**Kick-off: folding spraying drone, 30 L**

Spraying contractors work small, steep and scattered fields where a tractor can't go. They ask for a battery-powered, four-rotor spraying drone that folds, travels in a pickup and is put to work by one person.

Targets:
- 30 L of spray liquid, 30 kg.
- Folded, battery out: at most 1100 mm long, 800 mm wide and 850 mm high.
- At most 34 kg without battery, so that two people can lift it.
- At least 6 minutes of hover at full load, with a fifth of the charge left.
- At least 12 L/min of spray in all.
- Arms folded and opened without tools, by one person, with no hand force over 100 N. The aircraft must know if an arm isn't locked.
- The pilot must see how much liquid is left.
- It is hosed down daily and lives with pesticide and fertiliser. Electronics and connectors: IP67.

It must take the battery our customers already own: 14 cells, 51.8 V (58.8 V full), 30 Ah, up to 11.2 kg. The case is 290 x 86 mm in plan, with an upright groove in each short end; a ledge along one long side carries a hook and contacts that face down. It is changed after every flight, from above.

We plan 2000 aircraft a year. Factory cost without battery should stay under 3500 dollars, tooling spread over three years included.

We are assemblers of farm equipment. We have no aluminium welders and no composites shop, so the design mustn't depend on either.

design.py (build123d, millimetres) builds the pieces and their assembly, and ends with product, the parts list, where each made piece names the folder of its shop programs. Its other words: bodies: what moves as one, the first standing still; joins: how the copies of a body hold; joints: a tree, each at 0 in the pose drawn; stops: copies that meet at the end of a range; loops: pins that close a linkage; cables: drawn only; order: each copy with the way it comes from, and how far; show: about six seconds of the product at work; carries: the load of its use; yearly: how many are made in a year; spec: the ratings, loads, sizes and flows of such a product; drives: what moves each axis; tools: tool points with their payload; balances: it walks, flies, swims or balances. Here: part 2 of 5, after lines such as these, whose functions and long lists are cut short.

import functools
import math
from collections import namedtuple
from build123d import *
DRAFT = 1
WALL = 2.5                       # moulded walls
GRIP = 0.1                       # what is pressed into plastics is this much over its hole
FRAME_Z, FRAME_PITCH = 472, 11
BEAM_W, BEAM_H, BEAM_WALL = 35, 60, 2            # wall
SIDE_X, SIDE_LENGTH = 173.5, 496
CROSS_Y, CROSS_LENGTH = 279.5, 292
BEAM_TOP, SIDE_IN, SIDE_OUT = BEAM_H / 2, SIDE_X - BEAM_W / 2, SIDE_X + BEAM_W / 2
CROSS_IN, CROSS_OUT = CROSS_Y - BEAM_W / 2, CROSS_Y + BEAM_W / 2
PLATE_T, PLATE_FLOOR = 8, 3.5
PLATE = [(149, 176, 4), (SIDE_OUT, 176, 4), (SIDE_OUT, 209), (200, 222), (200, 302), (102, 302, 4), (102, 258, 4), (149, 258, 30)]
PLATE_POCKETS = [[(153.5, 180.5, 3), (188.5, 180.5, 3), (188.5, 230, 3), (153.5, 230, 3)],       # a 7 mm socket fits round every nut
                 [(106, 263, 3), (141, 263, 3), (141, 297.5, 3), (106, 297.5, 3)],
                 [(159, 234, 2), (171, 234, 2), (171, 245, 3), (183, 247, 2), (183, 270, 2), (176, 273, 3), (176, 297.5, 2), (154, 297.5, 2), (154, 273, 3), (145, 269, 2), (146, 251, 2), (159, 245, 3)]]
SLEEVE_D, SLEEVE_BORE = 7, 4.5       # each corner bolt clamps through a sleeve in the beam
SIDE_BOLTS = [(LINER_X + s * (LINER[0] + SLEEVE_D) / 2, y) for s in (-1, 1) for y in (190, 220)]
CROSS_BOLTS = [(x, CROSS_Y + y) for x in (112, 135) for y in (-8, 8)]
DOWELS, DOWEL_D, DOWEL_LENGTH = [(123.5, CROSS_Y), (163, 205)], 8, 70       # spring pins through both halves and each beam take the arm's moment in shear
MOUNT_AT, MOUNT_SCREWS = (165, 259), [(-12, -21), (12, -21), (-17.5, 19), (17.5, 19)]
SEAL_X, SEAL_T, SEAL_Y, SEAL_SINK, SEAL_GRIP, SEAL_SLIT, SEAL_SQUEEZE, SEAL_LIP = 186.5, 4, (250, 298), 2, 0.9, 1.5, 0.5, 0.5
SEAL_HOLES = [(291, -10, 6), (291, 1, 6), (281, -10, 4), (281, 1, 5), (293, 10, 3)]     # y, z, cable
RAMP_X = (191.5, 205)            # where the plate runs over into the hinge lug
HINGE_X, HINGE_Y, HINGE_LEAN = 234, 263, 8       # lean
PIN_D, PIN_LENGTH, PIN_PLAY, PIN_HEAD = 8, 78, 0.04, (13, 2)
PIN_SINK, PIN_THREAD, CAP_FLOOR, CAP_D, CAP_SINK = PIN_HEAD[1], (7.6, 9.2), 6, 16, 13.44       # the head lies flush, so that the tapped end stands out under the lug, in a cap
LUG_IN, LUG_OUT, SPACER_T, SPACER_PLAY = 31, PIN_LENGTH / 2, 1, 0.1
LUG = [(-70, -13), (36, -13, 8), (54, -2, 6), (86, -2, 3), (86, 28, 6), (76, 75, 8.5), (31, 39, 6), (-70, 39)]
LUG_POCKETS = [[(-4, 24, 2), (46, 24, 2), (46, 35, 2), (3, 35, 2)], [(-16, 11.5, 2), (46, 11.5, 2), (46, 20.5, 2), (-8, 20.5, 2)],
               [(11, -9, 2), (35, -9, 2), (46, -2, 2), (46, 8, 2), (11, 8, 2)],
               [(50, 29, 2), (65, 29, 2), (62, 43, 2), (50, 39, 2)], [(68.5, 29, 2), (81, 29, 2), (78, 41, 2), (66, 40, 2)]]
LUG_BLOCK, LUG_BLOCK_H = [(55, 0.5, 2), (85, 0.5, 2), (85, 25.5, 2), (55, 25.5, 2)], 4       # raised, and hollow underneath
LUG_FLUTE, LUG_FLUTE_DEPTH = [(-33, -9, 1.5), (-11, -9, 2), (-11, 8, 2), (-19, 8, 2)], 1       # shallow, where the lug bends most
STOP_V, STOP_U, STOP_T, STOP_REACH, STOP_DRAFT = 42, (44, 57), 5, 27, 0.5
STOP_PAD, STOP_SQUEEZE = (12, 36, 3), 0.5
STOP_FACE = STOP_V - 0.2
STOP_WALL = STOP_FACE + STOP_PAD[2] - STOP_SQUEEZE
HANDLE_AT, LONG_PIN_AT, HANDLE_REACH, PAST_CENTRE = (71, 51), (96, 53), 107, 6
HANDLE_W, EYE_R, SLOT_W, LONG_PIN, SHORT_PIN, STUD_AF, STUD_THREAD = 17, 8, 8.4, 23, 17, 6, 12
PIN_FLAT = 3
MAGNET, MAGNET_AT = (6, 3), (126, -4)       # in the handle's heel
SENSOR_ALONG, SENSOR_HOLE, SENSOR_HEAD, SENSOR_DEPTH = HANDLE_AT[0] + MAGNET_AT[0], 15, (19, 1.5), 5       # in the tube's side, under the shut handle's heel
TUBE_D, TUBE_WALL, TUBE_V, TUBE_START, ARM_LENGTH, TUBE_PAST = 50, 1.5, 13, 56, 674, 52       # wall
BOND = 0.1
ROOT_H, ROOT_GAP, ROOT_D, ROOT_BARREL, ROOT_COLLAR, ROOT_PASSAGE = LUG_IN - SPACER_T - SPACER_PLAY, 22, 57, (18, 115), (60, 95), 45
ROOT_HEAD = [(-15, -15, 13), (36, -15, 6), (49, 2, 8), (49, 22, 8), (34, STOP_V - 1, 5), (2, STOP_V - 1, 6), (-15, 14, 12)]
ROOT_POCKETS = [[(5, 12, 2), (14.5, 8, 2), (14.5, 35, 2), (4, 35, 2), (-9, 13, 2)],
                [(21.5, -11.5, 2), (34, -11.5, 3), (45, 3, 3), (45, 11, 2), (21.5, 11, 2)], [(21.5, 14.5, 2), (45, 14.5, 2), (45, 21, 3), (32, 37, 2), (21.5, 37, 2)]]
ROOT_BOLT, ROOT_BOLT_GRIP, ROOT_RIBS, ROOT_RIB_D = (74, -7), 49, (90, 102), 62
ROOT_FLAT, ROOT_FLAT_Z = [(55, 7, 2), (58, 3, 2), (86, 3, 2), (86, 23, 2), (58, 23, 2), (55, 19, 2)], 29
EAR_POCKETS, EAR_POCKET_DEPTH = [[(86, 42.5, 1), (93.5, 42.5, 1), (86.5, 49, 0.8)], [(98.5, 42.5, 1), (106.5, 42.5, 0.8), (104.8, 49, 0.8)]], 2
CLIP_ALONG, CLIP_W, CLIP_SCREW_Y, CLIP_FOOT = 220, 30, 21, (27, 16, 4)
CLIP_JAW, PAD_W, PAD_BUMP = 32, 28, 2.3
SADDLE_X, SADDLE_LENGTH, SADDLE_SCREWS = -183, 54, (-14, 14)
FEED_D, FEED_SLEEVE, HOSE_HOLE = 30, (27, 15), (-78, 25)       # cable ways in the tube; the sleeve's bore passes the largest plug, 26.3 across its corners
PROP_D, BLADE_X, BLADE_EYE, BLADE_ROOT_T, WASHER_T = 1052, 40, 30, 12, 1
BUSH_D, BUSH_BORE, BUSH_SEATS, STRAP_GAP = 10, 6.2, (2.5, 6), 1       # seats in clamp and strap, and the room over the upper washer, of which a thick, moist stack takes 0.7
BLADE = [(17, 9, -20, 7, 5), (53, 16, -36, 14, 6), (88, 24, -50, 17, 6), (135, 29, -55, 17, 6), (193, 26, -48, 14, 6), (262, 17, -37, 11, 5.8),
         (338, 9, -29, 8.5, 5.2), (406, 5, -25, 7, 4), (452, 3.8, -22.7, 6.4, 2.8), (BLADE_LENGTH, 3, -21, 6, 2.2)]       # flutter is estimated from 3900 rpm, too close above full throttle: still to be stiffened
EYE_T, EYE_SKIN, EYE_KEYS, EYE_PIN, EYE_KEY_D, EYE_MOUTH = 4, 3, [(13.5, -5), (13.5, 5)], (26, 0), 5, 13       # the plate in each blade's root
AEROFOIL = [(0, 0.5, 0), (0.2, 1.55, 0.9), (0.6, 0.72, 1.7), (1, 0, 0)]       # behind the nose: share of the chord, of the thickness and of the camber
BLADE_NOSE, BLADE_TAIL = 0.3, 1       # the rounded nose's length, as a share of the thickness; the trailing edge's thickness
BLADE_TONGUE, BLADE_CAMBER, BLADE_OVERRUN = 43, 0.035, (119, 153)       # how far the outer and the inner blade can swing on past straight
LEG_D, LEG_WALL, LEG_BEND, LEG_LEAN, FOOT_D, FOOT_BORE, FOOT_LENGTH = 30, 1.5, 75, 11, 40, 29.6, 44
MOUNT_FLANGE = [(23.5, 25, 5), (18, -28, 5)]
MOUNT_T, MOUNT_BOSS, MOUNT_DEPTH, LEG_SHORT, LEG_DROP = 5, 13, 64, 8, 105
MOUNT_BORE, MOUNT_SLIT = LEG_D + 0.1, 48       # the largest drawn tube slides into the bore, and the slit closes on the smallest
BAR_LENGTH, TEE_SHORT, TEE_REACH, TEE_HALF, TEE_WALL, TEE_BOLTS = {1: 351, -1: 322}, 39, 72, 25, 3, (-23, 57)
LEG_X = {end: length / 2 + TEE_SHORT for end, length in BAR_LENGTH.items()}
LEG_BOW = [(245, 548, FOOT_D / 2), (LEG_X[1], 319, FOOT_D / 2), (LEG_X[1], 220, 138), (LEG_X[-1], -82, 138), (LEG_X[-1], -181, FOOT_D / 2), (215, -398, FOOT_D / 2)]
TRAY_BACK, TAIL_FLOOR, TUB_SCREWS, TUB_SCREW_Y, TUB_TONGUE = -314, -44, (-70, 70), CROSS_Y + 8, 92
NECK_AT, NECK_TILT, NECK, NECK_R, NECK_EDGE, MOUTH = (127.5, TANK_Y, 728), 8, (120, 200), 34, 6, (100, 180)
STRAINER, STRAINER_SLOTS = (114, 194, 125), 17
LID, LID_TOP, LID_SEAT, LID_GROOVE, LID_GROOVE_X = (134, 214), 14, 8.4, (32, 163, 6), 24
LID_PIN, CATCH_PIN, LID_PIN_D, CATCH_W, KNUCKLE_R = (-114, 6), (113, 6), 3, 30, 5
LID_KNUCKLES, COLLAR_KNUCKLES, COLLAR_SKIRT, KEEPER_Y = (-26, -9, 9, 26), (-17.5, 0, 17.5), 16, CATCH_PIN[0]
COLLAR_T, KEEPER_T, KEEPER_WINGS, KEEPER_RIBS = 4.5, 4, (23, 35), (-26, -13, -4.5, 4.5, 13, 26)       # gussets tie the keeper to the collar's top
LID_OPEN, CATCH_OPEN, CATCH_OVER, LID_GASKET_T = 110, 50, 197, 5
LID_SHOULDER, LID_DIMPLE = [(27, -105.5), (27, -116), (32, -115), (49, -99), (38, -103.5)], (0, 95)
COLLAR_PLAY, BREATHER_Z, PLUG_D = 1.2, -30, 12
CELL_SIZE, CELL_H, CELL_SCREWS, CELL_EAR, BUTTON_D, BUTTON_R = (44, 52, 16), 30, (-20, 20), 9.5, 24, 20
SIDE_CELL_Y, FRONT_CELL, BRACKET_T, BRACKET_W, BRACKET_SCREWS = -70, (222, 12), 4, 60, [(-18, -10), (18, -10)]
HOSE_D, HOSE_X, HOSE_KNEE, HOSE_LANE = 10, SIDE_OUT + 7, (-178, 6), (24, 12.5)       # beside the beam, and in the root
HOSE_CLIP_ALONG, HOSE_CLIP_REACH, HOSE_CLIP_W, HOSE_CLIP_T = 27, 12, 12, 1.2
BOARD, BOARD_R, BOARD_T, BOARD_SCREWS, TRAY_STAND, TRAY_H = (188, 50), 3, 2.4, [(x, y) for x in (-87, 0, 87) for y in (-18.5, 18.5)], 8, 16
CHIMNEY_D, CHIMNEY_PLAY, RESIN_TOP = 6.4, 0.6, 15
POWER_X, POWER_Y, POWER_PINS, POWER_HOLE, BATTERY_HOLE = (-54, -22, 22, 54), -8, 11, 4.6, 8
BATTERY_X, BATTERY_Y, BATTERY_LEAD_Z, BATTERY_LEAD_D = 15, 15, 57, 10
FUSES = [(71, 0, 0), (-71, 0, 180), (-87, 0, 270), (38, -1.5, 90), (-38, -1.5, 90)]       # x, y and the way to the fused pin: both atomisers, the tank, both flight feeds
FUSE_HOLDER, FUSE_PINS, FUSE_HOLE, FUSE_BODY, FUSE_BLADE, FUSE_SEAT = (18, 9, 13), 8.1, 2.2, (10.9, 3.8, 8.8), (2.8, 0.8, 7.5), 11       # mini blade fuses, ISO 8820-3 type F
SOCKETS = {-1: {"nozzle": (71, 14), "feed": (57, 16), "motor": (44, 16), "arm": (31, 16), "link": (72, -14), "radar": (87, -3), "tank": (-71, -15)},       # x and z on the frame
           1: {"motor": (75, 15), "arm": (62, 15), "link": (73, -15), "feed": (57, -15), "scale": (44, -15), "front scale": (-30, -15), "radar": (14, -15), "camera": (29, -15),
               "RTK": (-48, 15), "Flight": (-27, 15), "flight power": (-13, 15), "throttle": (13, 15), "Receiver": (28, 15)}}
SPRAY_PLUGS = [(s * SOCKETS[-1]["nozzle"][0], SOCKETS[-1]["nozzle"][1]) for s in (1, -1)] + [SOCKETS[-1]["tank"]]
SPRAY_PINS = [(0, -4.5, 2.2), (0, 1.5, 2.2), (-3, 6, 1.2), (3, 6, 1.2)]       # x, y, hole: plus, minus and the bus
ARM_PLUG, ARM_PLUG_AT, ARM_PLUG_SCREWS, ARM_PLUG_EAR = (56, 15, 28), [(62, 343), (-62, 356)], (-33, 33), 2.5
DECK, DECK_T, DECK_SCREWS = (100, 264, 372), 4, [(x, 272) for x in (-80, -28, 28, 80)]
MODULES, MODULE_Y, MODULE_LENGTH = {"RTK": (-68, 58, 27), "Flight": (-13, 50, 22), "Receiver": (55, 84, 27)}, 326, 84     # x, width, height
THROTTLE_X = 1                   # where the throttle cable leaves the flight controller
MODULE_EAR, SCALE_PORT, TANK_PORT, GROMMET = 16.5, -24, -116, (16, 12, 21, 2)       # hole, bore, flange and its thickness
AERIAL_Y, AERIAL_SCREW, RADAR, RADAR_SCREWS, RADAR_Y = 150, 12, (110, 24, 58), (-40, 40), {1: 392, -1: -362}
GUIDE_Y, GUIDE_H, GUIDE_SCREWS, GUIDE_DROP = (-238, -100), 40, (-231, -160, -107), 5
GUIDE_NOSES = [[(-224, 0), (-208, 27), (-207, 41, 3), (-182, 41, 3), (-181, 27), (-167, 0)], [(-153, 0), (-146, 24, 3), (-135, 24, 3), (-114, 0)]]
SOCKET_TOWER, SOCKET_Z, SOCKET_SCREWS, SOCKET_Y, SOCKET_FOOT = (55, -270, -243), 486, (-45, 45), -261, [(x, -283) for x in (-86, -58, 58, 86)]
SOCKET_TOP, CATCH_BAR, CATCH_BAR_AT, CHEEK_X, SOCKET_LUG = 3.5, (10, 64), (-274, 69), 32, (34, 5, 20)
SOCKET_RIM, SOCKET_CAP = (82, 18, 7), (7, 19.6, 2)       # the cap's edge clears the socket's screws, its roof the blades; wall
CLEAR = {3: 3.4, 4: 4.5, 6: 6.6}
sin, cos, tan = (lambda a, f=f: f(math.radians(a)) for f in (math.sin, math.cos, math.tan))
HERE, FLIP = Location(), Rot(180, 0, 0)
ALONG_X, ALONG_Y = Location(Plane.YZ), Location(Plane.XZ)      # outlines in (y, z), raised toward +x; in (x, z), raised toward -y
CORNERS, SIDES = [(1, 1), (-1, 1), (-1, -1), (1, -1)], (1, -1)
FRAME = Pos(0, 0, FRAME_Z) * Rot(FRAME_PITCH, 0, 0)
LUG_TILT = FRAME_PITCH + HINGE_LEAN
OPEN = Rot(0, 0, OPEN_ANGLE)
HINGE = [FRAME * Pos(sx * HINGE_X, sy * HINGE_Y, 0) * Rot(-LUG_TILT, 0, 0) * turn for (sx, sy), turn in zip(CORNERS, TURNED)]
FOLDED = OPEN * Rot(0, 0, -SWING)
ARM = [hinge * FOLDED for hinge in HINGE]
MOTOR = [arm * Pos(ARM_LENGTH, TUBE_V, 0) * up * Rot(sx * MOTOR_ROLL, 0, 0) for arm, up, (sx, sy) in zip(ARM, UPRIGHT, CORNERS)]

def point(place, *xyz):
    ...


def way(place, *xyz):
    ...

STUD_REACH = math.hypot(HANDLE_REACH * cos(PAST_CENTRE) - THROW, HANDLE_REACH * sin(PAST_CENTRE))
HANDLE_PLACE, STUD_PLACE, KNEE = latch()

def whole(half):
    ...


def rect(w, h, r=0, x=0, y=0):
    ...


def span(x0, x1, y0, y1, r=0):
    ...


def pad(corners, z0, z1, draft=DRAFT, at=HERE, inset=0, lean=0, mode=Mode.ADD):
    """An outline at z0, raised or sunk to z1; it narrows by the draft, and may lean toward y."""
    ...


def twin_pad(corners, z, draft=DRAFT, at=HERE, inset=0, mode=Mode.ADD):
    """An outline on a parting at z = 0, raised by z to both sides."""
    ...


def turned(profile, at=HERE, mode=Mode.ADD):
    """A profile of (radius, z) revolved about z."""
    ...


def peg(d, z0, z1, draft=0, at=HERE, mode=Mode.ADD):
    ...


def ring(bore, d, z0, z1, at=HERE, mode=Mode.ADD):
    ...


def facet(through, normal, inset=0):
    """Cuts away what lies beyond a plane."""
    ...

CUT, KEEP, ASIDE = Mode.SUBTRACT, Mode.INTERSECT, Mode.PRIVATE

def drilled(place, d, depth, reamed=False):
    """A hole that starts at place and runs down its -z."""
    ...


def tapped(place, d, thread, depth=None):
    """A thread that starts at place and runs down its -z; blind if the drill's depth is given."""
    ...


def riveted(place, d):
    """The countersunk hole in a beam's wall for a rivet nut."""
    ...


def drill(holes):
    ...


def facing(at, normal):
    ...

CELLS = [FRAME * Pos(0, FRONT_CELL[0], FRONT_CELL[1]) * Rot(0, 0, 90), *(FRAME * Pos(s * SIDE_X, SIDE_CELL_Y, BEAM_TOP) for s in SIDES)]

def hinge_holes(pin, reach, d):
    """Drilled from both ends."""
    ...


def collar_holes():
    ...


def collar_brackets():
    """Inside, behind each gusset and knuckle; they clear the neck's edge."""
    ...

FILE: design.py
def make_collar(moulded=False):
    """The black ring that is welded on a neck's top face: seat for the strainer, sealing rim, hinge knuckles and the keeper for the catch.
    A hoop round its foot, and brackets over the neck's rounded edge, keep keeper and knuckles from tilting under the gasket's load."""
    neck, (y, z), end, ledge = rect(*NECK, NECK_R), LID_PIN, NECK[1] / 2, KEEPER_T - COLLAR_SKIRT
    with BuildPart() as collar:
        pad(neck, -COLLAR_SKIRT, 3, inset=-3.5)
        facet((0, -end - 1.7, 3), (0, -cos(30), sin(30)))       # the lid's skirt swings past here
        pad(neck, 3, LID_SEAT, inset=-1.5)
        pad(neck, -COLLAR_SKIRT, ledge, inset=end - LID[1] / 2)
        pad(neck, -COLLAR_SKIRT, 0, inset=-COLLAR_PLAY, mode=CUT)
        pad(neck, LID_SEAT, COLLAR_T, inset=2, mode=CUT)
        pad(rect(*MOUTH, NECK_R - 10), 0, COLLAR_T, -DRAFT, mode=CUT)
        for x in COLLAR_KNUCKLES:
            with BuildPart(mode=ASIDE) as knuckle:
                pad(span(x - 2.4, x + 2.4, y - 7.2, -end - 2), -COLLAR_SKIRT, z + KNUCKLE_R)
                pad([(-end, -20), (-end, -2), (y + KNUCKLE_R, -2), (y + KNUCKLE_R + 0.05, z + KNUCKLE_R, KNUCKLE_R - 0.2), (y - 9, z + KNUCKLE_R), (y - 9, -20)], x - 4, x + 4, 0, ALONG_X, mode=KEEP)
            add(knuckle.part)
        pad(whole([(KEEPER_WINGS[1], -end - 2), (COLLAR_KNUCKLES[-1] + 9, y - 2, 3)]), -COLLAR_SKIRT, ledge - 0.5)
        pad(span(-CATCH_W / 2, CATCH_W / 2, end + 2, KEEPER_Y), -COLLAR_SKIRT, ledge)
        for s in SIDES:
            pad(span(s * KEEPER_WINGS[0], s * KEEPER_WINGS[1], end + 2, KEEPER_Y, 1), -COLLAR_SKIRT, ledge)
        for x in KEEPER_RIBS:
            with BuildPart(mode=ASIDE) as gusset:
                pad(span(x - 1.2, x + 1.2, end + 2, KEEPER_Y - 0.3), ledge - 1, -0.5)
                facet((0, KEEPER_Y, ledge + 2), (0, cos(30), sin(30)))
            add(gusset.part)
        add(collar_brackets())
        if not moulded:
            drill(collar_holes())
    return collar.part


def lid_holes():
    return hinge_holes(LID_PIN, LID_KNUCKLES[-1] + 3, LID_PIN_D - GRIP) + hinge_holes(CATCH_PIN, CATCH_W / 2 + 6, LID_PIN_D - GRIP)


def lid_grooves(wall):
    w, length, depth = LID_GROOVE
    return [pad(rect(w, length, 8, s * LID_GROOVE_X, 0), LID_TOP + 1, LID_TOP - depth - wall, 15, inset=-wall * 1.03, mode=ASIDE) for s in SIDES]


def make_lid(moulded=False):
    shape, under = rect(*LID, NECK_R + 7), LID_TOP - WALL
    with BuildPart() as lid:
        pad(shape, 0, LID_TOP)
        fillet(lid.faces().sort_by(Axis.Z)[-1].edges(), 2)
        with BuildPart(mode=ASIDE) as room:
            pad(shape, 0, under, inset=WALL)
            add(lid_grooves(WALL), mode=CUT)
        add(room.part, mode=CUT)
        add(lid_grooves(0), mode=CUT)
        with BuildPart(mode=ASIDE) as rib:
            pad(rect(*NECK, NECK_R), under, under - 3, 0, inset=5)
            pad(rect(*NECK, NECK_R), under, under - 3, 0, inset=6.5, mode=CUT)
        add(rib.part)
        for x in LID_KNUCKLES:
            pad(span(x - 2.4, x + 2.4, LID_PIN[0] - KNUCKLE_R, -LID[1] / 2 + (1.5 if abs(x) < 25 else 2)), 0, LID_TOP - 3)
        peg(5, LID_TOP, LID_TOP - 0.5, 30, Pos(*LID_DIMPLE), CUT)
        for s in SIDES:
            pad([(s * x, y) for x, y in LID_SHOULDER], 0, 3)
            pad(span(s * (CATCH_W / 2 + 0.4), s * (CATCH_W / 2 + 5), LID[1] / 2 - 1.5, CATCH_PIN[0] + KNUCKLE_R), 0, LID_TOP - 3)
        if not moulded:
            drill(lid_holes())
    return lid.part


LID_GASKET = [rect(NECK[0] + 2 * out, NECK[1] + 2 * out, NECK_R + out) for out in (3, -5.02)]


def make_lid_gasket():
    """Closed-cell EPDM foam, stretched over the lid's rib; the collar's rim squeezes it by 34 %, with about 75 N, and by 27 % once the collar has crept."""
    with BuildPart() as gasket:
        for shape, mode in zip(LID_GASKET, (Mode.ADD, CUT)):
            pad(shape, LID_TOP - WALL, LID_TOP - WALL - LID_GASKET_T, 0, mode=mode)
    return gasket.part


def make_lid_catch():
    """Drawn in (y, z) of the neck: an eye on a spring pin, a tail for the thumb, and a hook with a ramp whose land bears right under the pin, so that the gasket can't turn it open."""
    (y, z), hook = CATCH_PIN, -COLLAR_SKIRT
    with BuildPart() as catch:
        twin_pad([(y - 4, z + 4, 3.5), (y - 4, z - 4, 3), (y + 1.2, z - 6), (y + 0.7, hook + 0.4), (y + 0.3, hook), (y - 3, hook), (y - 8, hook - 2.4), (y - 7.4, hook - 3.8),
                  (y + 3, hook - 3.8), (y + 15, hook - 9), (y + 16.2, hook - 6.3), (y + 4.2, hook + 0.3, 4), (y + 4.2, z + 4, 3.5)], CATCH_W / 2, 0.7)
        for s in SIDES:
            peg(LID_PIN_D - GRIP / 2, 0, s * CATCH_W / 2, -0.8, Pos(y, z), CUT)
    return catch.part


STRAINER_BASKET = rect(MOUTH[0] - 3, MOUTH[1] - 3, NECK_R - 11)


def make_strainer():
    """Keeps leaves and lumps out of the tank; the fine mesh is the suction filter's"""
    w, length, depth = STRAINER
    with BuildPart() as strainer:
        pad(rect(w, length, NECK_R - 3), 0, 2, 0)
        pad(STRAINER_BASKET, 0, 2 - depth, 5)
        pad(STRAINER_BASKET, 2, 4 - depth, 5, inset=1.8, mode=CUT)
        add([pad(rect(24, 2.5, 0, s * 15, 7 * (k - STRAINER_SLOTS // 2)), 4 - depth, 2 - depth, 0, mode=ASIDE) for k in range(STRAINER_SLOTS) for s in SIDES], mode=CUT)
    return strainer.part


# ---------------------------------------------------------------- propellers
def blade_line(row, side):
    """Control points of the upper (1) or lower (-1) face of a blade row, or of its camber line (0), from the nose back."""
    x, lead, trail, angle, thick = row
    spots, start = [], lead - BLADE_NOSE * thick
    for t, fat, arch in AEROFOIL:
        y = start + (trail - start) * t
        spots.append(Vector(x, y, y * tan(angle) + BLADE_CAMBER * (lead - trail) * (arch - 0.8) + side * (thick * fat or BLADE_TAIL) / 2))
    return spots


def blade_nose(row, side):
    """Where that line, drawn on, steers the nose's curve."""
    first, second = blade_line(row, side)[:2]
    return first + (first - second) * (4 / 3 * BLADE_NOSE * row[4] / (first.Y - second.Y))


def blade_section(row):
    upper, lower = blade_line(row, 1), blade_line(row, -1)
    nose = Edge.make_bezier(lower[0], blade_nose(row, -1), blade_nose(row, 1), upper[0])
    return Face(Wire([Edge.make_bezier(*upper), Edge.make_line(upper[-1], lower[-1]), Edge.make_bezier(*lower), nose]))


BLADE_ROOT = [(-BLADE_EYE / 2, -BLADE_EYE / 2, BLADE_EYE / 2 - 1.6), (22, -BLADE_EYE / 2, 24), (BLADE_TONGUE + 5, 0, 6), (22, BLADE_EYE / 2, 24), (-BLADE_EYE / 2, BLADE_EYE / 2, BLADE_EYE / 2 - 1.6)]
EYE_HALF = BLADE_EYE / 2 - EYE_SKIN
EYE_PLATE = [(-EYE_HALF, -EYE_HALF, EYE_HALF - 1.6), (21, -EYE_HALF, 20), (BLADE_TONGUE - 1, 0, 3), (21, EYE_HALF, 20), (-EYE_HALF, EYE_HALF, EYE_HALF - 1.6)]


def eye_holes():
    return [drilled(Pos(0, 0, EYE_T / 2), BUSH_D, EYE_T, True)]


@functools.cache
def make_blade_eye():
    """Moulded into the root. It takes the blade's pull (3.2 kN in hover, 5.2 at 3800 rpm) off the bush and hands it to the nylon over its back edge and two keys; a pin of the mould stands in its third hole"""
    with BuildPart() as eye:
        pad(EYE_PLATE, -EYE_T / 2, EYE_T / 2, 0)
        add([peg(EYE_KEY_D, -EYE_T / 2, EYE_T / 2, at=Pos(x, y), mode=ASIDE) for x, y in (*EYE_KEYS, EYE_PIN)], mode=CUT)
        drill(eye_holes())
    return eye.part


@functools.cache
def make_blade(hand):
    """Anticlockwise (1) or clockwise (-1)."""
    half, r = BLADE_ROOT_T / 2, EYE_MOUTH / 2
    with BuildPart() as blade:
        loft([blade_section(row) for row in BLADE])
        twin_pad(BLADE_ROOT, half)
        add(make_blade_eye(), mode=CUT)
        turned([(0, -half), (r + 0.1, -half), (r, 0), (r + 0.1, half), (0, half)], mode=CUT)
        peg(EYE_KEY_D, EYE_T / 2, -half - 2, 0, Pos(*EYE_PIN), CUT)
        if hand < 0:
            mirror(about=Plane.XZ, mode=Mode.REPLACE)
    return blade.part


# ---------------------------------------------------------------- frame
def clip_place(k):
    """On the axis of the folded tube, x outward, z away from the beam."""
    sx, sy = CORNERS[k]
    tube = point(ARM[k], CLIP_ALONG, TUBE_V, 0)
    return Location(Plane(tube, x_dir=(sx, 0, 0), z_dir=way(HINGE[0], 0, 0, sy)))


CLIPS = [clip_place(k) for k in range(4)]
CLIP_BACK, CLIP_DROP = SIDE_OUT - CLIPS[0].position.X, -CLIP_ALONG * tan(LUG_TILT)
CLIP_SCREWS = [Pos(CLIP_BACK, s * CLIP_SCREW_Y, CLIP_DROP) * Rot(0, 90, 0) for s in SIDES]
GUIDE_LEVEL = Pos(0, sum(GUIDE_Y) / 2, -GUIDE_DROP) * Rot(-FRAME_PITCH, 0, 0) * Pos(0, -sum(GUIDE_Y) / 2, 0)       # plumb, as the socket's blades are
GUIDES = [GUIDE_LEVEL * Location(Plane((s * SIDE_IN, 0, 0), x_dir=(0, 1, 0), z_dir=(-s, 0, 0))) for s in SIDES]       # on the frame: x forward, z into the bay
AERIALS = [Pos(s * SIDE_X, AERIAL_Y, -BEAM_TOP) * FLIP for s in SIDES]
TRAYS = {end: Location(Plane((0, end * CROSS_OUT, 0), x_dir=(-end, 0, 0), z_dir=(0, end, 0))) for end in SIDES}      # on the frame: y up, z outward
SCALE_BRACKET = Location(Plane((0, CROSS_IN, 0), x_dir=(1, 0, 0), z_dir=(0, -1, 0)))
ON_FRAME = FRAME.inverse()


def hose_run(k):
    """On the frame: the straight run of a hose along the side beam, toward a rear hinge."""
    return [Vector(CORNERS[k][0] * HOSE_X, *HOSE_KNEE), point(ON_FRAME * HINGE[k], HOSE_X - HINGE_X, -30, HOSE_LANE[1])]


def hose_clip_place(side):
    """On the frame, at the clip's screw: x away from the hose, z out of the beam."""
    start, end = hose_run(3 if side > 0 else 2)
    along = (end - start).normalized()
    across = Vector(0, along.Z, -along.Y)
    at = start + along * HOSE_CLIP_ALONG + across * HOSE_CLIP_REACH
    return Location(Plane((side * SIDE_OUT, at.Y, at.Z), x_dir=across, z_dir=(side, 0, 0)))


def side_beam_nuts(side):
    """For the clips, the battery guide, the aerial and the weighing module."""
    clips = [*(ON_FRAME * CLIPS[k] * p for k in ((0, 3) if side > 0 else (1, 2)) for p in CLIP_SCREWS), hose_clip_place(side)]
    return [*clips, *(GUIDES[side < 0] * Pos(y, 0) for y in GUIDE_SCREWS), AERIALS[side < 0] * Pos(0, AERIAL_SCREW), *(Pos(side * SIDE_X, SIDE_CELL_Y + y, BEAM_TOP) for y in CELL_SCREWS)]


def cable_ports(side):
    return [Pos(side * SIDE_X, y, BEAM_TOP) for y in (SCALE_PORT, TANK_PORT)[:1 + (side < 0)]]


def side_beam_holes(side):
    holes = [drilled(Pos(side * x, end * y, BEAM_TOP), SLEEVE_D, BEAM_H) for x, y in SIDE_BOLTS for end in SIDES]
    holes += [drilled(Pos(side * DOWELS[1][0], end * DOWELS[1][1], BEAM_TOP), DOWEL_D, BEAM_H) for end in SIDES]
    holes += [*(drilled(p, GROMMET[0], BEAM_WALL) for p in cable_ports(side)), drilled(AERIALS[side < 0], 10, BEAM_WALL)]
    return holes + [riveted(p, 4) for p in side_beam_nuts(side)]


def make_side_beam(side):
    with BuildPart() as beam:
        section = rect(BEAM_W, BEAM_H, 2, side * SIDE_X)
        pad(section, -SIDE_LENGTH / 2, SIDE_LENGTH / 2, 0, ALONG_Y)
        pad(rect(BEAM_W - 2 * BEAM_WALL, BEAM_H - 2 * BEAM_WALL, 0, side * SIDE_X), -SIDE_LENGTH / 2, SIDE_LENGTH / 2, 0, ALONG_Y, mode=CUT)
        drill(side_beam_holes(side))
    return beam.part


def cross_beam_nuts(end):
    """For the lower cover, and for the deck and the scale bracket, or the socket bracket."""
    spots = [Pos(x, end * TUB_SCREW_Y, -BEAM_TOP) * FLIP for x in TUB_SCREWS] + [Pos(x, y, BEAM_TOP) for x, y in (DECK_SCREWS if end > 0 else SOCKET_FOOT)]
    return spots + [SCALE_BRACKET * Pos(x, y) for x, y in BRACKET_SCREWS if end > 0]


def board_nuts(end):
    return [TRAYS[end] * Pos(x, y) for x, y in BOARD_SCREWS]


def cross_beam_holes(end):
    holes = [drilled(Pos(s * x, end * y, BEAM_TOP), SLEEVE_D, BEAM_H) for x, y in CROSS_BOLTS for s in SIDES]
    holes += [drilled(Pos(s * DOWELS[0][0], end * DOWELS[0][1], BEAM_TOP), DOWEL_D, BEAM_H) for s in SIDES]
    return holes + [riveted(p, 4) for p in cross_beam_nuts(end)] + [riveted(p, 3) for p in board_nuts(end)]


def make_cross_beam(end):
    with BuildPart() as beam:
        pad(rect(BEAM_W, BEAM_H, 2, end * CROSS_Y), -CROSS_LENGTH / 2, CROSS_LENGTH / 2, 0, ALONG_X)
        pad(rect(BEAM_W - 2 * BEAM_WALL, BEAM_H - 2 * BEAM_WALL, 0, end * CROSS_Y), -CROSS_LENGTH / 2, CROSS_LENGTH / 2, 0, ALONG_X, mode=CUT)
        drill(cross_beam_holes(end))
    return beam.part


def beam_plane(slope):
    """The frame as seen from a hinge. slope 1: the half whose lug dips toward the beams; -1: the half whose lug rises from them."""
    return Rot(slope * LUG_TILT, 0, 0) * Pos(-HINGE_X, -HINGE_Y, 0)


PIN_SEAT = LUG_OUT - PIN_SINK


def corner_holes(slope, hand):
    frame, top = beam_plane(slope), BEAM_TOP + PLATE_T
    holes = [drilled(frame * Pos(x, y, BEAM_TOP + PLATE_FLOOR), CLEAR[4], PLATE_FLOOR) for x, y in SIDE_BOLTS + CROSS_BOLTS]
    holes += [drilled(frame * Pos(x, y, BEAM_TOP + PLATE_FLOOR), DOWEL_D, PLATE_FLOOR) for x, y in DOWELS]
    holes += [tapped(frame * Pos(MOUNT_AT[0] + x, MOUNT_AT[1] + y, top), 4, PLATE_T) for x, y in MOUNT_SCREWS]
    holes += [drilled(Pos(0, 0, PIN_SEAT), PIN_D, PIN_SEAT - LUG_IN, True), drilled(OPEN * Pos(*HANDLE_AT, PIN_SEAT), PIN_D, PIN_SEAT - HANDLE_W / 2, True)]
    return [h._replace(at=Vector(h.at.X, h.at.Y, hand * h.at.Z), along=Vector(h.along.X, h.along.Y, hand * h.along.Z)) for h in holes]


@functools.cache
def plate_and_lug(slope):
    with BuildPart() as plate:
        pad(PLATE, BEAM_TOP, BEAM_TOP + PLATE_T, 1.5, beam_plane(slope), lean=slope * LUG_TILT)
        facet((RAMP_X[0] - HINGE_X, 0, 0), (1, 0, 0))
    with BuildPart() as lug:
        pad(LUG, LUG_IN, LUG_OUT, 1.5, OPEN)
        facet((RAMP_X[1] - HINGE_X, 0, 0), (-1, 0, 0))
    return plate.part, lug.part


def corner_ramp(slope):
    """The ends of plate and lug that face each other."""
    plate, lug = plate_and_lug(slope)
    return [plate.faces().sort_by(Axis.X)[-1], lug.faces().sort_by(Axis.X)[0]]


def corner_cores():
    """Both pin holes are cored, with the seat for a head or a cap, and reamed later."""
    r, seat = (PIN_D - 1) / 2, PIN_HEAD[0] / 2 + 0.2
    return [turned([(0, LUG_OUT), (seat + 0.1, LUG_OUT), (seat, PIN_SEAT), (r, PIN_SEAT), (r - (PIN_SEAT - bottom) * tan(1.5), bottom), (0, bottom)], at, ASIDE)
            for at, bottom in ((HERE, LUG_IN), (OPEN * Pos(*HANDLE_AT), HANDLE_W / 2 + 0.3))]


def seal_groove(slope):
    """It runs out toward the end of the frame over a lip, behind which the seal snaps."""
    start, end, floor = SEAL_Y[1] + 0.2, PLATE[4][1] + 6, BEAM_TOP + SEAL_SINK
    lip = [(start - 1, floor + 1), (start + SEAL_LIP, floor - SEAL_LIP), (end, floor - SEAL_LIP), (end, floor + 1)]
    with BuildPart(mode=ASIDE) as groove:
        pad(span(SEAL_X - 0.2, SEAL_X + SEAL_T + 0.2, SEAL_Y[0] - 1, end - 2), BEAM_TOP, floor, 2, beam_plane(slope), lean=slope * LUG_TILT)
        pad(lip, SEAL_X - 1, SEAL_X + SEAL_T + 1, 0, beam_plane(slope) * ALONG_X, mode=CUT)
    return groove.part

@functools.cache
def corner_casting(slope):
    frame, lean = beam_plane(slope), slope * LUG_TILT
    with BuildPart() as corner:
        add(list(plate_and_lug(slope)))
        loft(corner_ramp(slope), ruled=True)
        pad(span(*STOP_U, STOP_WALL - LUG_IN * tan(DRAFT), STOP_WALL + STOP_T, 1.5), LUG_IN, 0, at=OPEN)
        peg(2 * EYE_R, LUG_IN, HANDLE_W / 2 + 0.3, 1.5, OPEN * Pos(*HANDLE_AT))
        pad([(STOP_U[1] - 2, STOP_WALL + 0.5), (HANDLE_AT[0], HANDLE_AT[1] - 3), (HANDLE_AT[0], HANDLE_AT[1] + 1), (STOP_U[1] - 2, STOP_WALL + STOP_T - 0.5)], LUG_IN, HANDLE_W / 2 + 3, at=OPEN)
        add(corner_cores(), mode=CUT)
        shift = frame * Pos(0, PLATE_T * tan(lean), 0)
        add([pad(p, BEAM_TOP + PLATE_T, BEAM_TOP + PLATE_FLOOR, 4, shift, lean=lean, mode=ASIDE) for p in PLATE_POCKETS], mode=CUT)
        add([pad(p, LUG_OUT, LUG_IN + PLATE_FLOOR, 4, OPEN, mode=ASIDE) for p in LUG_POCKETS], mode=CUT)
        pad(LUG_BLOCK, LUG_OUT, LUG_OUT + LUG_BLOCK_H, 10, OPEN)
        pad(LUG_BLOCK, LUG_IN, LUG_OUT + LUG_BLOCK_H - PLATE_FLOOR, 4, OPEN, inset=PLATE_FLOOR, mode=CUT)
        pad(LUG_FLUTE, LUG_OUT, LUG_OUT - LUG_FLUTE_DEPTH, 4, OPEN, mode=CUT)
        add(seal_groove(slope), mode=CUT)
    return corner.part


def make_corner(slope, hand):
    """Half a corner fitting: a ribbed plate on the beams, a hinge lug, half of the stop wall and of the handle's post. hand -1 is its mirror image."""
    with BuildPart() as corner:
        add(corner_casting(slope))
        if hand < 0:
            mirror(about=Plane.XY, mode=Mode.REPLACE)
        drill(corner_holes(slope, hand))
    return corner.part


SEAL_HALF = BEAM_TOP + SEAL_SINK + SEAL_SQUEEZE
SEAL_SLITS = [(y + dy, z + s * SEAL_SLIT / 2) for y, z, _ in SEAL_HOLES[2:] for dy, s in ((SEAL_Y[1] - y, -1), (0, -1), (0, 1), (SEAL_Y[1] - y, 1))]
SEAL_OUTLINE = [(SEAL_Y[0], SEAL_HALF), (SEAL_Y[0], -SEAL_HALF), (SEAL_Y[1], -SEAL_HALF), *SEAL_SLITS, (SEAL_Y[1], SEAL_HALF)]


def make_cable_seal():
    """A rubber wall in each corner that grips the arm's cables where they enter the body. It is slit, and goes over them once their plugs are through"""
    with BuildPart() as seal:
        pad(SEAL_OUTLINE, 0, SEAL_T, 0)
        for y, z, d in SEAL_HOLES:
            peg(d * SEAL_GRIP, 0, SEAL_T, at=Pos(y, z), mode=CUT)
    return seal.part


def clip_holes():
    return [drilled(p * Pos(0, 0, CLIP_FOOT[2]), CLEAR[4], CLIP_FOOT[2]) for p in CLIP_SCREWS]


def make_clip(moulded=False):
    """A ribbed bracket whose jaws take the folded arm."""
    r, back, (half, high, thick) = TUBE_D / 2 + 0.1, CLIP_BACK, CLIP_FOOT
    foot = back + thick
    shape = [(foot - 2, CLIP_DROP - high + 1), (foot + 6, CLIP_DROP - high + 1, 3), (-22, -48, 10), (16, -36, 3), (17, -r, 1), (-r, -r, r - 1), (-r, CLIP_JAW, 15), (17, CLIP_JAW, 1),
             (17, CLIP_JAW + 7, 1), (-22, CLIP_JAW + 12, 12), (-42, 16, 10), (-43, -42, 6), (foot - 2, CLIP_DROP + high - 1)]
    cells = [[(-39.5, z + 1.2), (-28.2, z + 1.2), (-28.2, z + 12.8), (-39.5, z + 12.8)] for z in (-44, -30, -16, -2)]
    cells += [[(foot + 1, CLIP_DROP - high + 4), (foot + 5, CLIP_DROP - high + 4), (-39, -71), (foot + 1, -71)], [(foot + 1, -68.5), (-37, -68.5), (-30.5, -57), (-47, -57), (foot + 1, -63.5)],
              [(-45.5, -54.5), (-29, -54.5), (-23.5, -45.5), (-40.5, -45.5)], [(-25.7, -43), (-12, -41.5), (-12, -26.5), (-25.7, -13)],
              [(-9.5, -41), (13.5, -34), (13.5, -28.2), (-9.5, -28.2)], [(-38.8, 13.2), (-28.2, 13.2), (-26, 26), (-19.5, 32.5), (-10, CLIP_JAW + 2.5), (14, CLIP_JAW + 2.5), (14, CLIP_JAW + 5), (-21, CLIP_JAW + 9.4, 9), (-38.6, 16.5)]]
    with BuildPart() as clip:
        twin_pad(shape, CLIP_W / 2, DRAFT, ALONG_Y)
        twin_pad(span(back - 1, foot, CLIP_DROP - high, CLIP_DROP + high, 0), half, 0.5, ALONG_Y)
        facet((back, 0, 0), (-1, 0, 0))
        add([pad(cell, s * CLIP_W / 2, s * 1.5, 0.8, ALONG_Y, mode=ASIDE) for cell in cells for s in SIDES], mode=CUT)
        if not moulded:
            drill(clip_holes())
    return clip.part


CLIP_PAD = [(-8, CLIP_JAW), (-8, TUBE_D / 2, 1), (6, TUBE_D / 2, 6), (11.5, TUBE_D / 2 - PAD_BUMP - 0.3, 2), (17, TUBE_D / 2 + 1, 1), (17, CLIP_JAW)]


def make_clip_pad():
    """80 Shore A. Its bump and the jaw give way to the tube, with 260 N, and close behind it"""
    with BuildPart() as strip:
        pad(CLIP_PAD, -PAD_W / 2, PAD_W / 2, 0)
    return strip.part


def guide_holes():
    return [drilled(Pos(y, 0, 3), CLEAR[4], 3) for y in GUIDE_SCREWS]


def guide_nose(nose, wall):
    with BuildPart() as body:
        pad([(nose[0][0], -9), *nose, (nose[-1][0], -9)], -GUIDE_H, GUIDE_H, 0, ALONG_Y, inset=wall)
        pad(span(*GUIDE_Y, -GUIDE_H / 2, GUIDE_H / 2), 0, 50, 1.5, inset=wall + 0.5, mode=KEEP)
    return body.part


def make_guide(moulded=False):
    """The rib that guides the battery down onto the socket, and the nose behind the tank. The battery's grooves end on the ribs' level tops, which carry it."""
    with BuildPart() as guide:
        pad(span(*GUIDE_Y, -GUIDE_H / 2, GUIDE_H / 2, 3), 0, 3)
        add([guide_nose(nose, 0) for nose in GUIDE_NOSES])
        add([guide_nose(nose, WALL) for nose in GUIDE_NOSES], mode=CUT)
        if not moulded:
            drill(guide_holes())
    return guide.part


SOCKET = ON_FRAME * Pos(0, SOCKET_Y, SOCKET_Z)
BAR = Pos(0, *CATCH_BAR_AT) * Rot(0, 90, 0)


def socket_bracket_holes():
    holes = [drilled(Pos(x, y, BEAM_TOP + 3), CLEAR[4], 3) for x, y in SOCKET_FOOT] + [drilled(SOCKET * Pos(x, 0), CLEAR[4], SOCKET_TOP + 0.5) for x in SOCKET_SCREWS]
    return holes + [drilled(BAR * turn * Pos(0, 0, CHEEK_X + 4), CLEAR[4], 5) for turn in (HERE, FLIP)]


def socket_tower(wall):
    x, y0, y1 = SOCKET_TOWER
    with BuildPart() as tower:
        pad(span(-x, x, y0, y1, 6), BEAM_TOP, BEAM_TOP + 40, inset=wall)
        facet(SOCKET.position, way(SOCKET, 0, 0, 1), SOCKET_TOP * wall / WALL)
    return tower.part


def make_socket_bracket(moulded=False):
    """Carries the battery socket level and the catch bar, whose hook goes between the leads; its lands keep the battery off the beam."""
    top = BEAM_TOP + 3
    with BuildPart() as bracket:
        pad(span(-98, 98, -CROSS_OUT + 3, -252, 3), BEAM_TOP, top)
        for s in SIDES:
            pad(span(s * 67, s * 76, -256, -244), BEAM_TOP, top)
            pad(span(s * 92, s * 98, -256, -244), BEAM_TOP, top)
            pad(span(s * (CHEEK_X + 0.1), s * (CHEEK_X + 4), CATCH_BAR_AT[0] - 8, SOCKET_TOWER[1] + 3, 1), top, CATCH_BAR_AT[1] + 7, 0.5, inset=-0.3)
            (x, reach, high), y = SOCKET_LUG, SOCKET_TOWER[2]
            pad([(s * x - 4.5, y - 1.5), (s * x + 4.5, y - 1.5), (s * x + 1.5, y + reach, 1), (s * x - 1.5, y + reach, 1)], BEAM_TOP, BEAM_TOP + high, 1.5)
        add(socket_tower(0))
        add(socket_tower(WALL), mode=CUT)
        for s in SIDES:
            pad(rect(12, 25, 0, s * BATTERY_X, SOCKET_TOWER[1] + 10.5), BATTERY_LEAD_Z - 7, BATTERY_LEAD_Z + 20, -3, mode=CUT)
        if not moulded:
            drill(socket_bracket_holes())
    return bracket.part


def catch_bar_holes():
    return [tapped(turn * Pos(0, 0, CATCH_BAR[1] / 2), 4, 9, 12) for turn in (HERE, FLIP)]


def pin_profile(d, z0, z1, edge=0.5):
    return [(0, z0), (d / 2 - edge, z0), (d / 2, z0 + edge), (d / 2, z1 - edge), (d / 2 - edge, z1), (0, z1)]


def make_catch_bar():
    with BuildPart() as bar:
        turned(pin_profile(CATCH_BAR[0], -CATCH_BAR[1] / 2, CATCH_BAR[1] / 2))
        drill(catch_bar_holes())
    return bar.part


def make_socket_cap():
    """Pressed over the battery socket's rim before the aircraft is hosed down"""
    low, high, wall = SOCKET_CAP
    with BuildPart() as cap:
        pad(rect(*SOCKET_RIM), low, high + wall, 0, inset=-wall)
        pad(rect(*SOCKET_RIM), low, high, 0, inset=GRIP / 2, mode=CUT)
    return cap.part


def module_screws(name):
    x, width, _ = MODULES[name]
    return [(x + i * (width / 2 - 4), MODULE_Y + j * (MODULE_LENGTH / 2 - 4)) for i in SIDES for j in SIDES]


def deck_holes():
    spots = [*(spot for name in MODULES for spot in module_screws(name)), *((x + u, y) for x, y in ARM_PLUG_AT for u in ARM_PLUG_SCREWS)]
    return [tapped(Pos(x, y, DECK_T), 3, DECK_T) for x, y in spots]


DECK_OUTLINE = span(-DECK[0], DECK[0], DECK[1], DECK[2] + 1, 4)
DECK_HOLES = [*((x, y, CLEAR[4]) for x, y in DECK_SCREWS), *((x, MODULE_Y, 18) for x in (*(SOCKETS[1][name][0] for name in MODULES), THROTTLE_X))]


def make_deck():
    """Carries the three modules over the front board"""
    with BuildPart() as deck:
        pad(DECK_OUTLINE, 0, DECK_T, 0)
        drill([*(drilled(Pos(x, y, DECK_T), d, DECK_T) for x, y, d in DECK_HOLES), *deck_holes()])
    return deck.part


BRACKET_TIP, BRACKET_FOOT, BRACKET_R = FRONT_CELL[0] - 23, -27, 6


def bracket_holes():
    return [*(drilled(SCALE_BRACKET * Pos(x, y, BRACKET_T), CLEAR[4], BRACKET_T) for x, y in BRACKET_SCREWS), *(drilled(ON_FRAME * CELLS[0] * Pos(0, y), CLEAR[4], BRACKET_T) for y in CELL_SCREWS)]


def make_scale_bracket():
    """Holds the front weighing module behind the cross beam"""
    t, top = BRACKET_T, FRONT_CELL[1]
    with BuildPart() as bracket:
        pad([(BRACKET_TIP, top), (CROSS_IN, top, BRACKET_R + t), (CROSS_IN, BRACKET_FOOT), (CROSS_IN - t, BRACKET_FOOT), (CROSS_IN - t, top - t, BRACKET_R), (BRACKET_TIP, top - t)], -BRACKET_W / 2, BRACKET_W / 2, 0, ALONG_X)
        drill(bracket_holes())
    return bracket.part


TRAY_OUTLINE = rect(BOARD[0] + 8, BOARD[1] + 8, 5)


@functools.cache
def make_board_tray():
    """A board is potted in it on the bench. The screws go through chimneys that stand out of the resin, and never touch the board"""
    with BuildPart() as tray:
        pad(TRAY_OUTLINE, TRAY_H, 0)
        pad(TRAY_OUTLINE, TRAY_H, 2, inset=2, mode=CUT)
        for x, y in BOARD_SCREWS:
            peg(CHIMNEY_D + 1.8, 1, TRAY_STAND, DRAFT, Pos(x, y))
            peg(CHIMNEY_D - CHIMNEY_PLAY, TRAY_STAND, TRAY_H, 0.5, Pos(x, y))
            pad(rect(1.6, 8, 0, x, y + math.copysign(5.5, y)), 1, TRAY_STAND - 2, 0.5)
            peg(CLEAR[3] + 0.3, TRAY_H, 0, 0.6, Pos(x, y), CUT)
    return tray.part


FUSE_PLACES = [Pos(x, y) * Rot(0, 0, angle) for x, y, angle in FUSES]


def board_holes(end):
    """Besides those for the tray's chimneys: the pins of the power and spray sockets, of the fuse holders and of the battery lugs."""
    power = [(x, POWER_Y + s * POWER_PINS / 2, POWER_HOLE) for x in POWER_X for s in SIDES] + [(s * BATTERY_X, BATTERY_Y, BATTERY_HOLE) for s in SIDES]
    power += [(x + u, y + v, d) for x, y in SPRAY_PLUGS for u, v, d in SPRAY_PINS]
    power += [(pin.X, pin.Y, FUSE_HOLE) for pin in (point(place, s * FUSE_PINS / 2, 0, 0) for place in FUSE_PLACES for s in SIDES)]
    return [*((x, y, CHIMNEY_D) for x, y in BOARD_SCREWS), *(power if end < 0 else [])]


def make_board(end):
    """Front (1) or rear (-1) board, bare"""
    with BuildPart() as board:
        pad(rect(*BOARD, BOARD_R), 0, BOARD_T, 0)
        add([peg(d, 0, BOARD_T, at=Pos(x, y), mode=ASIDE) for x, y, d in board_holes(end)], mode=CUT)
    return board.part


# ---------------------------------------------------------------- landing gear
def mount_place(k):
    """On the frame under a corner: z down, y toward the nearer end."""
    sx, sy = CORNERS[k]
    return FRAME * Location(Plane((sx * MOUNT_AT[0], sy * MOUNT_AT[1], -BEAM_TOP - PLATE_T), x_dir=(-sy, 0, 0), z_dir=(0, 0, -1)))


MOUNTS = [mount_place(k) for k in range(4)]
LEG_AXIS = Pos(0, -2, 0) * Rot(-LEG_LEAN, 0, 0)         # in a mount
MOUNT_EAR = 7.2 - (MOUNT_DEPTH - 6) * tan(DRAFT)
MOUNT_CLAMP = LEG_AXIS * Pos(0, LEG_D / 2 + 8, MOUNT_DEPTH - 10) * Rot(0, 90, 0)


def leg_points(side):
    front, rear = MOUNTS[0] * LEG_AXIS, MOUNTS[3] * LEG_AXIS
    spots = [point(front, 0, 0, LEG_SHORT), point(front, 0, 0, LEG_DROP), *map(Vector, LEG_BOW), point(rear, 0, 0, LEG_DROP), point(rear, 0, 0, LEG_SHORT)]
    return [Vector(side * p.X, p.Y, p.Z) for p in spots]


def make_leg(side):
    spots = leg_points(side)
    with BuildPart() as leg:
        with BuildLine() as path:
            FilletPolyline(*spots, radius=LEG_BEND)
        with BuildSketch(Plane(spots[0], z_dir=spots[1] - spots[0])):
            Circle(LEG_D / 2)
            Circle(LEG_D / 2 - LEG_WALL, mode=CUT)
        sweep(path=path.wire())
    return leg.part


def foot_place(side, end):
    spots = leg_points(side)[::end]
    a, b, c, d = spots[1:5]
    start, stop = (LEG_BEND * tan((q - p).get_angle(r - q) / 2) for p, q, r in ((a, b, c), (b, c, d)))
    along = (c - b).normalized()
    return facing((b + along * start + c - along * stop) / 2, along)


def tee_place(side, end):
    """In the middle of a leg's slanted run: x along it, y toward the other leg."""
    a, b = leg_points(side)[::end][3:5]
    along = (b - a).normalized() * side
    return Location(Plane((a + b) / 2, x_dir=along, z_dir=along.cross(Vector(-side, 0, 0))))


FEET, TEES = [foot_place(*c) for c in CORNERS], [tee_place(*c) for c in CORNERS]
BARS = {1: TEES[0] * Pos(0, LEG_X[1], 0), -1: TEES[3] * Pos(0, LEG_X[-1], 0)}
TEE_GRIP, TEE_GAP = LEG_D / 2 + TEE_WALL + 1, 0.4


def make_foot():
    with BuildPart() as foot:
        ring(FOOT_BORE, FOOT_D, -FOOT_LENGTH / 2, FOOT_LENGTH / 2)
    return foot.part


def crossbar_holes(end):
    return [drilled(Pos(0, s * (LEG_X[end] - TEE_BOLTS[1]), LEG_D / 2), CLEAR[4], LEG_D) for s in SIDES]


def make_crossbar(end):
    with BuildPart() as bar:
        ring(LEG_D - 2 * LEG_WALL, LEG_D, -BAR_LENGTH[end] / 2, BAR_LENGTH[end] / 2, ALONG_Y)
        drill(crossbar_holes(end))
    return bar.part


def tee_body(wall):
    """Two crossing barrels, with drafted ends."""
    with BuildPart() as body:
        peg(LEG_D + 2 * wall, -TEE_HALF - 1, TEE_HALF + 1, at=ALONG_X)
        peg(LEG_D + 2 * wall - 0.4, -TEE_REACH - 1, 0, at=ALONG_Y)
        for x, y in ((TEE_HALF, 0), (-TEE_HALF, 0), (0, TEE_REACH)):
            facet((x, y, 0), Vector(x, y).normalized() + Vector(0, 0, tan(DRAFT)))
    return body.part


def make_tee_half():
    """Two of these close round a leg and the end of a crossbar."""
    r, (ear, boss) = LEG_D / 2, TEE_BOLTS
    with BuildPart() as tee:
        add(tee_body(TEE_WALL))
        pad([(TEE_HALF - 1, -r), (TEE_HALF - 1, r + 4), (r + 2, 44), (-r - 2, 44), (1 - TEE_HALF, r + 4), (1 - TEE_HALF, -r), (-9, ear - 7, 5), (9, ear - 7, 5)], 0, 4)
        peg(11, r - 2, TEE_GRIP, 2, Pos(0, boss))
        facet((0, 0, TEE_GAP), (0, 0, -1))
        peg(LEG_D, -TEE_HALF - 1, TEE_HALF + 1, at=ALONG_X, mode=CUT)
        peg(LEG_D, -TEE_REACH - 1, 0, at=ALONG_Y, mode=CUT)
        for y in TEE_BOLTS:
            peg(CLEAR[4], 0, TEE_GRIP, -0.5, Pos(0, y), CUT)
    return tee.part


def mount_holes():
    holes = [drilled(Pos(x, y, MOUNT_BOSS), CLEAR[4], MOUNT_BOSS) for x, y in MOUNT_SCREWS]
    return holes + [drilled(MOUNT_CLAMP * Pos(0, 0, MOUNT_EAR), CLEAR[4], MOUNT_EAR - 1), tapped(MOUNT_CLAMP * Pos(0, 0, -1.5), 4, 5)]


def make_leg_mount(cast=False):
    """A slit socket that leans from its flange"""
    r = LEG_D / 2
    with BuildPart() as mount:
        pad(whole(MOUNT_FLANGE), 0, MOUNT_T, 1.5, lean=LEG_LEAN)
        for x, y in MOUNT_SCREWS:
            pad(rect(9.5, 9.5, 4.7, x, y - MOUNT_BOSS * tan(LEG_LEAN) / 2), 1, MOUNT_BOSS, 2, lean=LEG_LEAN)
            if y < 0:
                pad([(x * 0.7, y - 1), (x * 1.25, y + 2), (x * 1.1, y + 9), (x * 0.35, y + 3)], 1, MOUNT_BOSS - 1, 2, lean=LEG_LEAN)
        peg(LEG_D + 7.5, -5, MOUNT_DEPTH, DRAFT, LEG_AXIS)
        pad(span(-7.2, 7.2, r, r + 14.5, 2), -8, MOUNT_DEPTH, at=LEG_AXIS)
        facet((0, 0, 0), (0, 0, -1))
        if cast:
            peg(LEG_D - 0.6, MOUNT_DEPTH, -6, 0.7, LEG_AXIS, CUT)
        else:
            peg(MOUNT_BORE, MOUNT_DEPTH, -6, 0, LEG_AXIS, CUT)
        pad(span(-3.8, 3.8, r + 3, r + 11, 1.5), -8, 12, 2, LEG_AXIS, mode=CUT)
        pad(span(-1.7, 1.7, r - 3, r + 17), MOUNT_DEPTH, MOUNT_DEPTH - MOUNT_SLIT, 0.8, LEG_AXIS, mode=CUT)
        if not cast:
            drill(mount_holes())
    return mount.part


# ---------------------------------------------------------------- arms
TUBE_AXIS = Pos(0, TUBE_V, 0) * ALONG_X
EAR_SLOT_V = LONG_PIN_AT[1] - EYE_R - 1


def root_holes():
    holes = [drilled(Pos(0, 0, ROOT_H), PIN_D, 2 * ROOT_H, True), drilled(Pos(*LONG_PIN_AT, LONG_PIN / 2), PIN_D, LONG_PIN, True)]
    return holes + [drilled(Pos(*ROOT_BOLT, ROOT_BOLT_GRIP / 2), CLEAR[4], ROOT_BOLT_GRIP)]


def root_gap(mode):
    """Between the cheeks, where the cables wrap round the pin."""
    return pad(span(-30, STOP_V - 5.5, -ROOT_GAP - 0.8, ROOT_GAP + 0.8, 6), -20, ROOT_BARREL[0] + 0.5, DRAFT, ALONG_X, mode=mode)


def root_bore(cast, mode):
    r, d, end = ROOT_PASSAGE / 2, (TUBE_D + BOND) / 2, ROOT_BARREL[1]
    socket = [(d - 1, TUBE_START), (d - 0.3, end), (d - 0.3, end + 1)] if cast else [(d, TUBE_START), (d, end - 0.6), (d + 0.6, end), (d + 0.6, end + 1)]
    return turned([(0, ROOT_BARREL[0]), (r - 0.6, ROOT_BARREL[0]), (r, TUBE_START), *socket, (0, end + 1)], TUBE_AXIS, mode)


def root_slot():
    """Between the ears, for the stud, which lies on the slot's end when the arm is folded."""
    with BuildPart(mode=ASIDE) as slot:
        pad(span(EAR_SLOT_V - 0.5, EAR_SLOT_V + 25, -SLOT_W / 2 - 0.4, SLOT_W / 2 + 0.4), ROOT_BARREL[1] + 1, LONG_PIN_AT[0] - 16, 0.7, ALONG_X)
        pad(span(EYE_R, 30, STUD_AF / 2 + 0.03, 20), -SLOT_W, SLOT_W, 0, FOLDED.inverse() * STUD_PLACE, mode=CUT)
    return slot.part


def make_root(cast=False):
    (u, v), (start, end) = LONG_PIN_AT, ROOT_BARREL
    with BuildPart() as root:
        twin_pad(ROOT_HEAD, ROOT_H)
        for s in SIDES:
            add([pad(p, s * ROOT_H, s * depth, 3, mode=ASIDE) for p, depth in zip(ROOT_POCKETS, (ROOT_GAP + 4, 14, 14))], mode=CUT)
        peg(ROOT_D - 4, start, TUBE_START, at=TUBE_AXIS)
        turned([(0, 44), (ROOT_D / 2 - 2.5, 44), (ROOT_D / 2, 52), (ROOT_D / 2, ROOT_COLLAR[1]), (ROOT_COLLAR[0] / 2, ROOT_COLLAR[1] + 0.5), (ROOT_COLLAR[0] / 2, end), (0, end)], TUBE_AXIS)
        for rib in ROOT_RIBS:
            turned([(ROOT_D / 2 - 1, rib - 1.6), (ROOT_RIB_D / 2, rib - 1.2), (ROOT_RIB_D / 2, rib + 1.2), (ROOT_D / 2 - 1, rib + 1.6)], TUBE_AXIS)
        twin_pad(span(ROOT_COLLAR[1] + 0.5, end - 0.5, TUBE_V - ROOT_RIB_D / 2 - 0.1, TUBE_V - ROOT_D / 2), 2)       # where the gate is trimmed
        twin_pad(span(STOP_U[0] - 13, STOP_U[1] + 1, STOP_V - 7, STOP_FACE, 1.5), STOP_REACH, STOP_DRAFT)
        twin_pad([(u - 15, 34), (end - 3, 34), (u + EYE_R + 1, v + EYE_R + 0.5, EYE_R), (u - EYE_R - 4, v + EYE_R + 0.5, EYE_R)], LONG_PIN / 2)
        twin_pad(ROOT_FLAT, ROOT_FLAT_Z)
        twin_pad(rect(11, 11, 5.4, *ROOT_BOLT), ROOT_BOLT_GRIP / 2)
        add([pad(p, s * LONG_PIN / 2, s * (LONG_PIN / 2 - EAR_POCKET_DEPTH), 3, mode=ASIDE) for p in EAR_POCKETS for s in SIDES], mode=CUT)
        root_gap(CUT)
        root_bore(cast, CUT)
        add(root_slot(), mode=CUT)
        if not cast:
            drill(root_holes())
    return root.part


STOP_PAD_PLACE = Pos(sum(STOP_U) / 2, STOP_FACE - 0.1, 0) * Rot(-90, 0, 0)


def make_stop_pad():
    """60 Shore A, on the root. The locked toggle squeezes it against the stop wall with 0.9 kN, which takes up the pins' play and wear"""
    with BuildPart() as cushion:
        pad(rect(*STOP_PAD[:2]), 0, STOP_PAD[2], 0)
    return cushion.part


SENSOR_PLACE = Pos(SENSOR_ALONG, TUBE_V, 0) * Rot(-90, 0, 0)       # on the tube's axis, z toward the latch


def make_tube(k):
    """Bought cut and drilled: for the root's bolt, the latch sensor, the controller's cables and, at the rear, the atomiser's hose and cable."""
    with BuildPart() as tube:
        ring(TUBE_D - 2 * TUBE_WALL, TUBE_D, TUBE_START - ARM_LENGTH, TUBE_PAST, ALONG_X)
        peg(CLEAR[4], -TUBE_D, TUBE_D, at=MOTOR[k].inverse() * ARM[k] * Pos(*ROOT_BOLT), mode=CUT)
        peg(SENSOR_HOLE, 0, TUBE_D, at=MOTOR[k].inverse() * ARM[k] * SENSOR_PLACE, mode=CUT)
        peg(FEED_D, 0, TUBE_D, at=Pos(SADDLE_X, 0), mode=CUT)
        if CORNERS[k][1] < 0:
            peg(HOSE_HOLE[1], 0, -TUBE_D, at=Pos(HOSE_HOLE[0], 0), mode=CUT)
    return tube.part


def hinge_pin_holes():
    """The hole ends within the lower lug: the pin is solid where it is sheared and bent."""
    return [tapped(Pos(0, 0, -PIN_LENGTH) * FLIP, 6, *PIN_THREAD)]


HINGE_PIN = [*pin_profile(PIN_D - PIN_PLAY, -PIN_LENGTH, 0)[:3], ((PIN_D - PIN_PLAY) / 2, 0), (PIN_HEAD[0] / 2, 0), (PIN_HEAD[0] / 2, PIN_HEAD[1] - 0.5), (PIN_HEAD[0] / 2 - 0.5, PIN_HEAD[1]), (0, PIN_HEAD[1])]


def make_hinge_pin():
    with BuildPart() as pin:
        turned(HINGE_PIN)
        drill(hinge_pin_holes())
    return pin.part


CAP_DEPTH, CAP_BORE = PIN_LENGTH - 2 * PIN_SEAT, PIN_D + 0.2
CAP_OUTSIDE = [*pin_profile(PIN_HEAD[0], 0, 1, 0.3)[1:3], (PIN_HEAD[0] / 2, PIN_SINK + 0.5), (CAP_D / 2, PIN_SINK + 0.8), *pin_profile(CAP_D, 0, CAP_DEPTH + CAP_FLOOR, 0.8)[3:5]]


def make_pin_cap():
    """Over the end of a hinge pin; its floor takes up half of the M6 x 12 screw, whose head is sunk so that the rear blades swing by under it"""
    r, top = CLEAR[6] / 2, CAP_DEPTH + CAP_FLOOR
    with BuildPart() as cap:
        turned([(CAP_BORE / 2, 0), *CAP_OUTSIDE, (CAP_SINK / 2, top), (r, top - CAP_SINK / 2 + r), (r, CAP_DEPTH), (CAP_BORE / 2, CAP_DEPTH)])
    return cap.part


def latch_pin_holes(length):
    across = Rot(0, 90, 0) * Pos(0, 0, PIN_D / 2)
    return [tapped(across, 4, PIN_D) if length == LONG_PIN else drilled(across, 4.1, PIN_D)]


def make_latch_pin(length):
    """The long one is tapped across for the stud; the short one is drilled for the stud's screw, between two flats."""
    with BuildPart() as pin:
        turned(pin_profile(PIN_D - PIN_PLAY, -length / 2, length / 2))
        for s in SIDES if length == SHORT_PIN else ():
            pad(span(s * PIN_FLAT, s * PIN_D, -PIN_D, PIN_D), -PIN_D / 2, PIN_D / 2, 0, mode=CUT)
        drill(latch_pin_holes(length))
    return pin.part


STUD_TIP, STUD_TOP = -5, STUD_REACH - PIN_FLAT


def stud_holes():
    return [tapped(Pos(0, 0, STUD_TOP), 4, 8, 11)]


def make_stud():
    """Screwed into the long pin to set the latch, with thread-locking adhesive."""
    with BuildPart() as stud:
        with BuildSketch(Plane.XY.offset(STUD_TIP + STUD_THREAD)):
            RegularPolygon(STUD_AF / 2, 6, major_radius=False)
        extrude(amount=STUD_TOP - STUD_TIP - STUD_THREAD)
        turned([*pin_profile(4, STUD_TIP, 0)[:3], (2, STUD_TIP + STUD_THREAD), (0, STUD_TIP + STUD_THREAD)])
        drill(stud_holes())
    return stud.part


def handle_holes():
    return [drilled(Pos(x, 0, HANDLE_W / 2), PIN_D, HANDLE_W, True) for x in (0, HANDLE_REACH)]


MAGNET_PLACE = Pos(*MAGNET_AT) * Rot(-90, 0, 0)
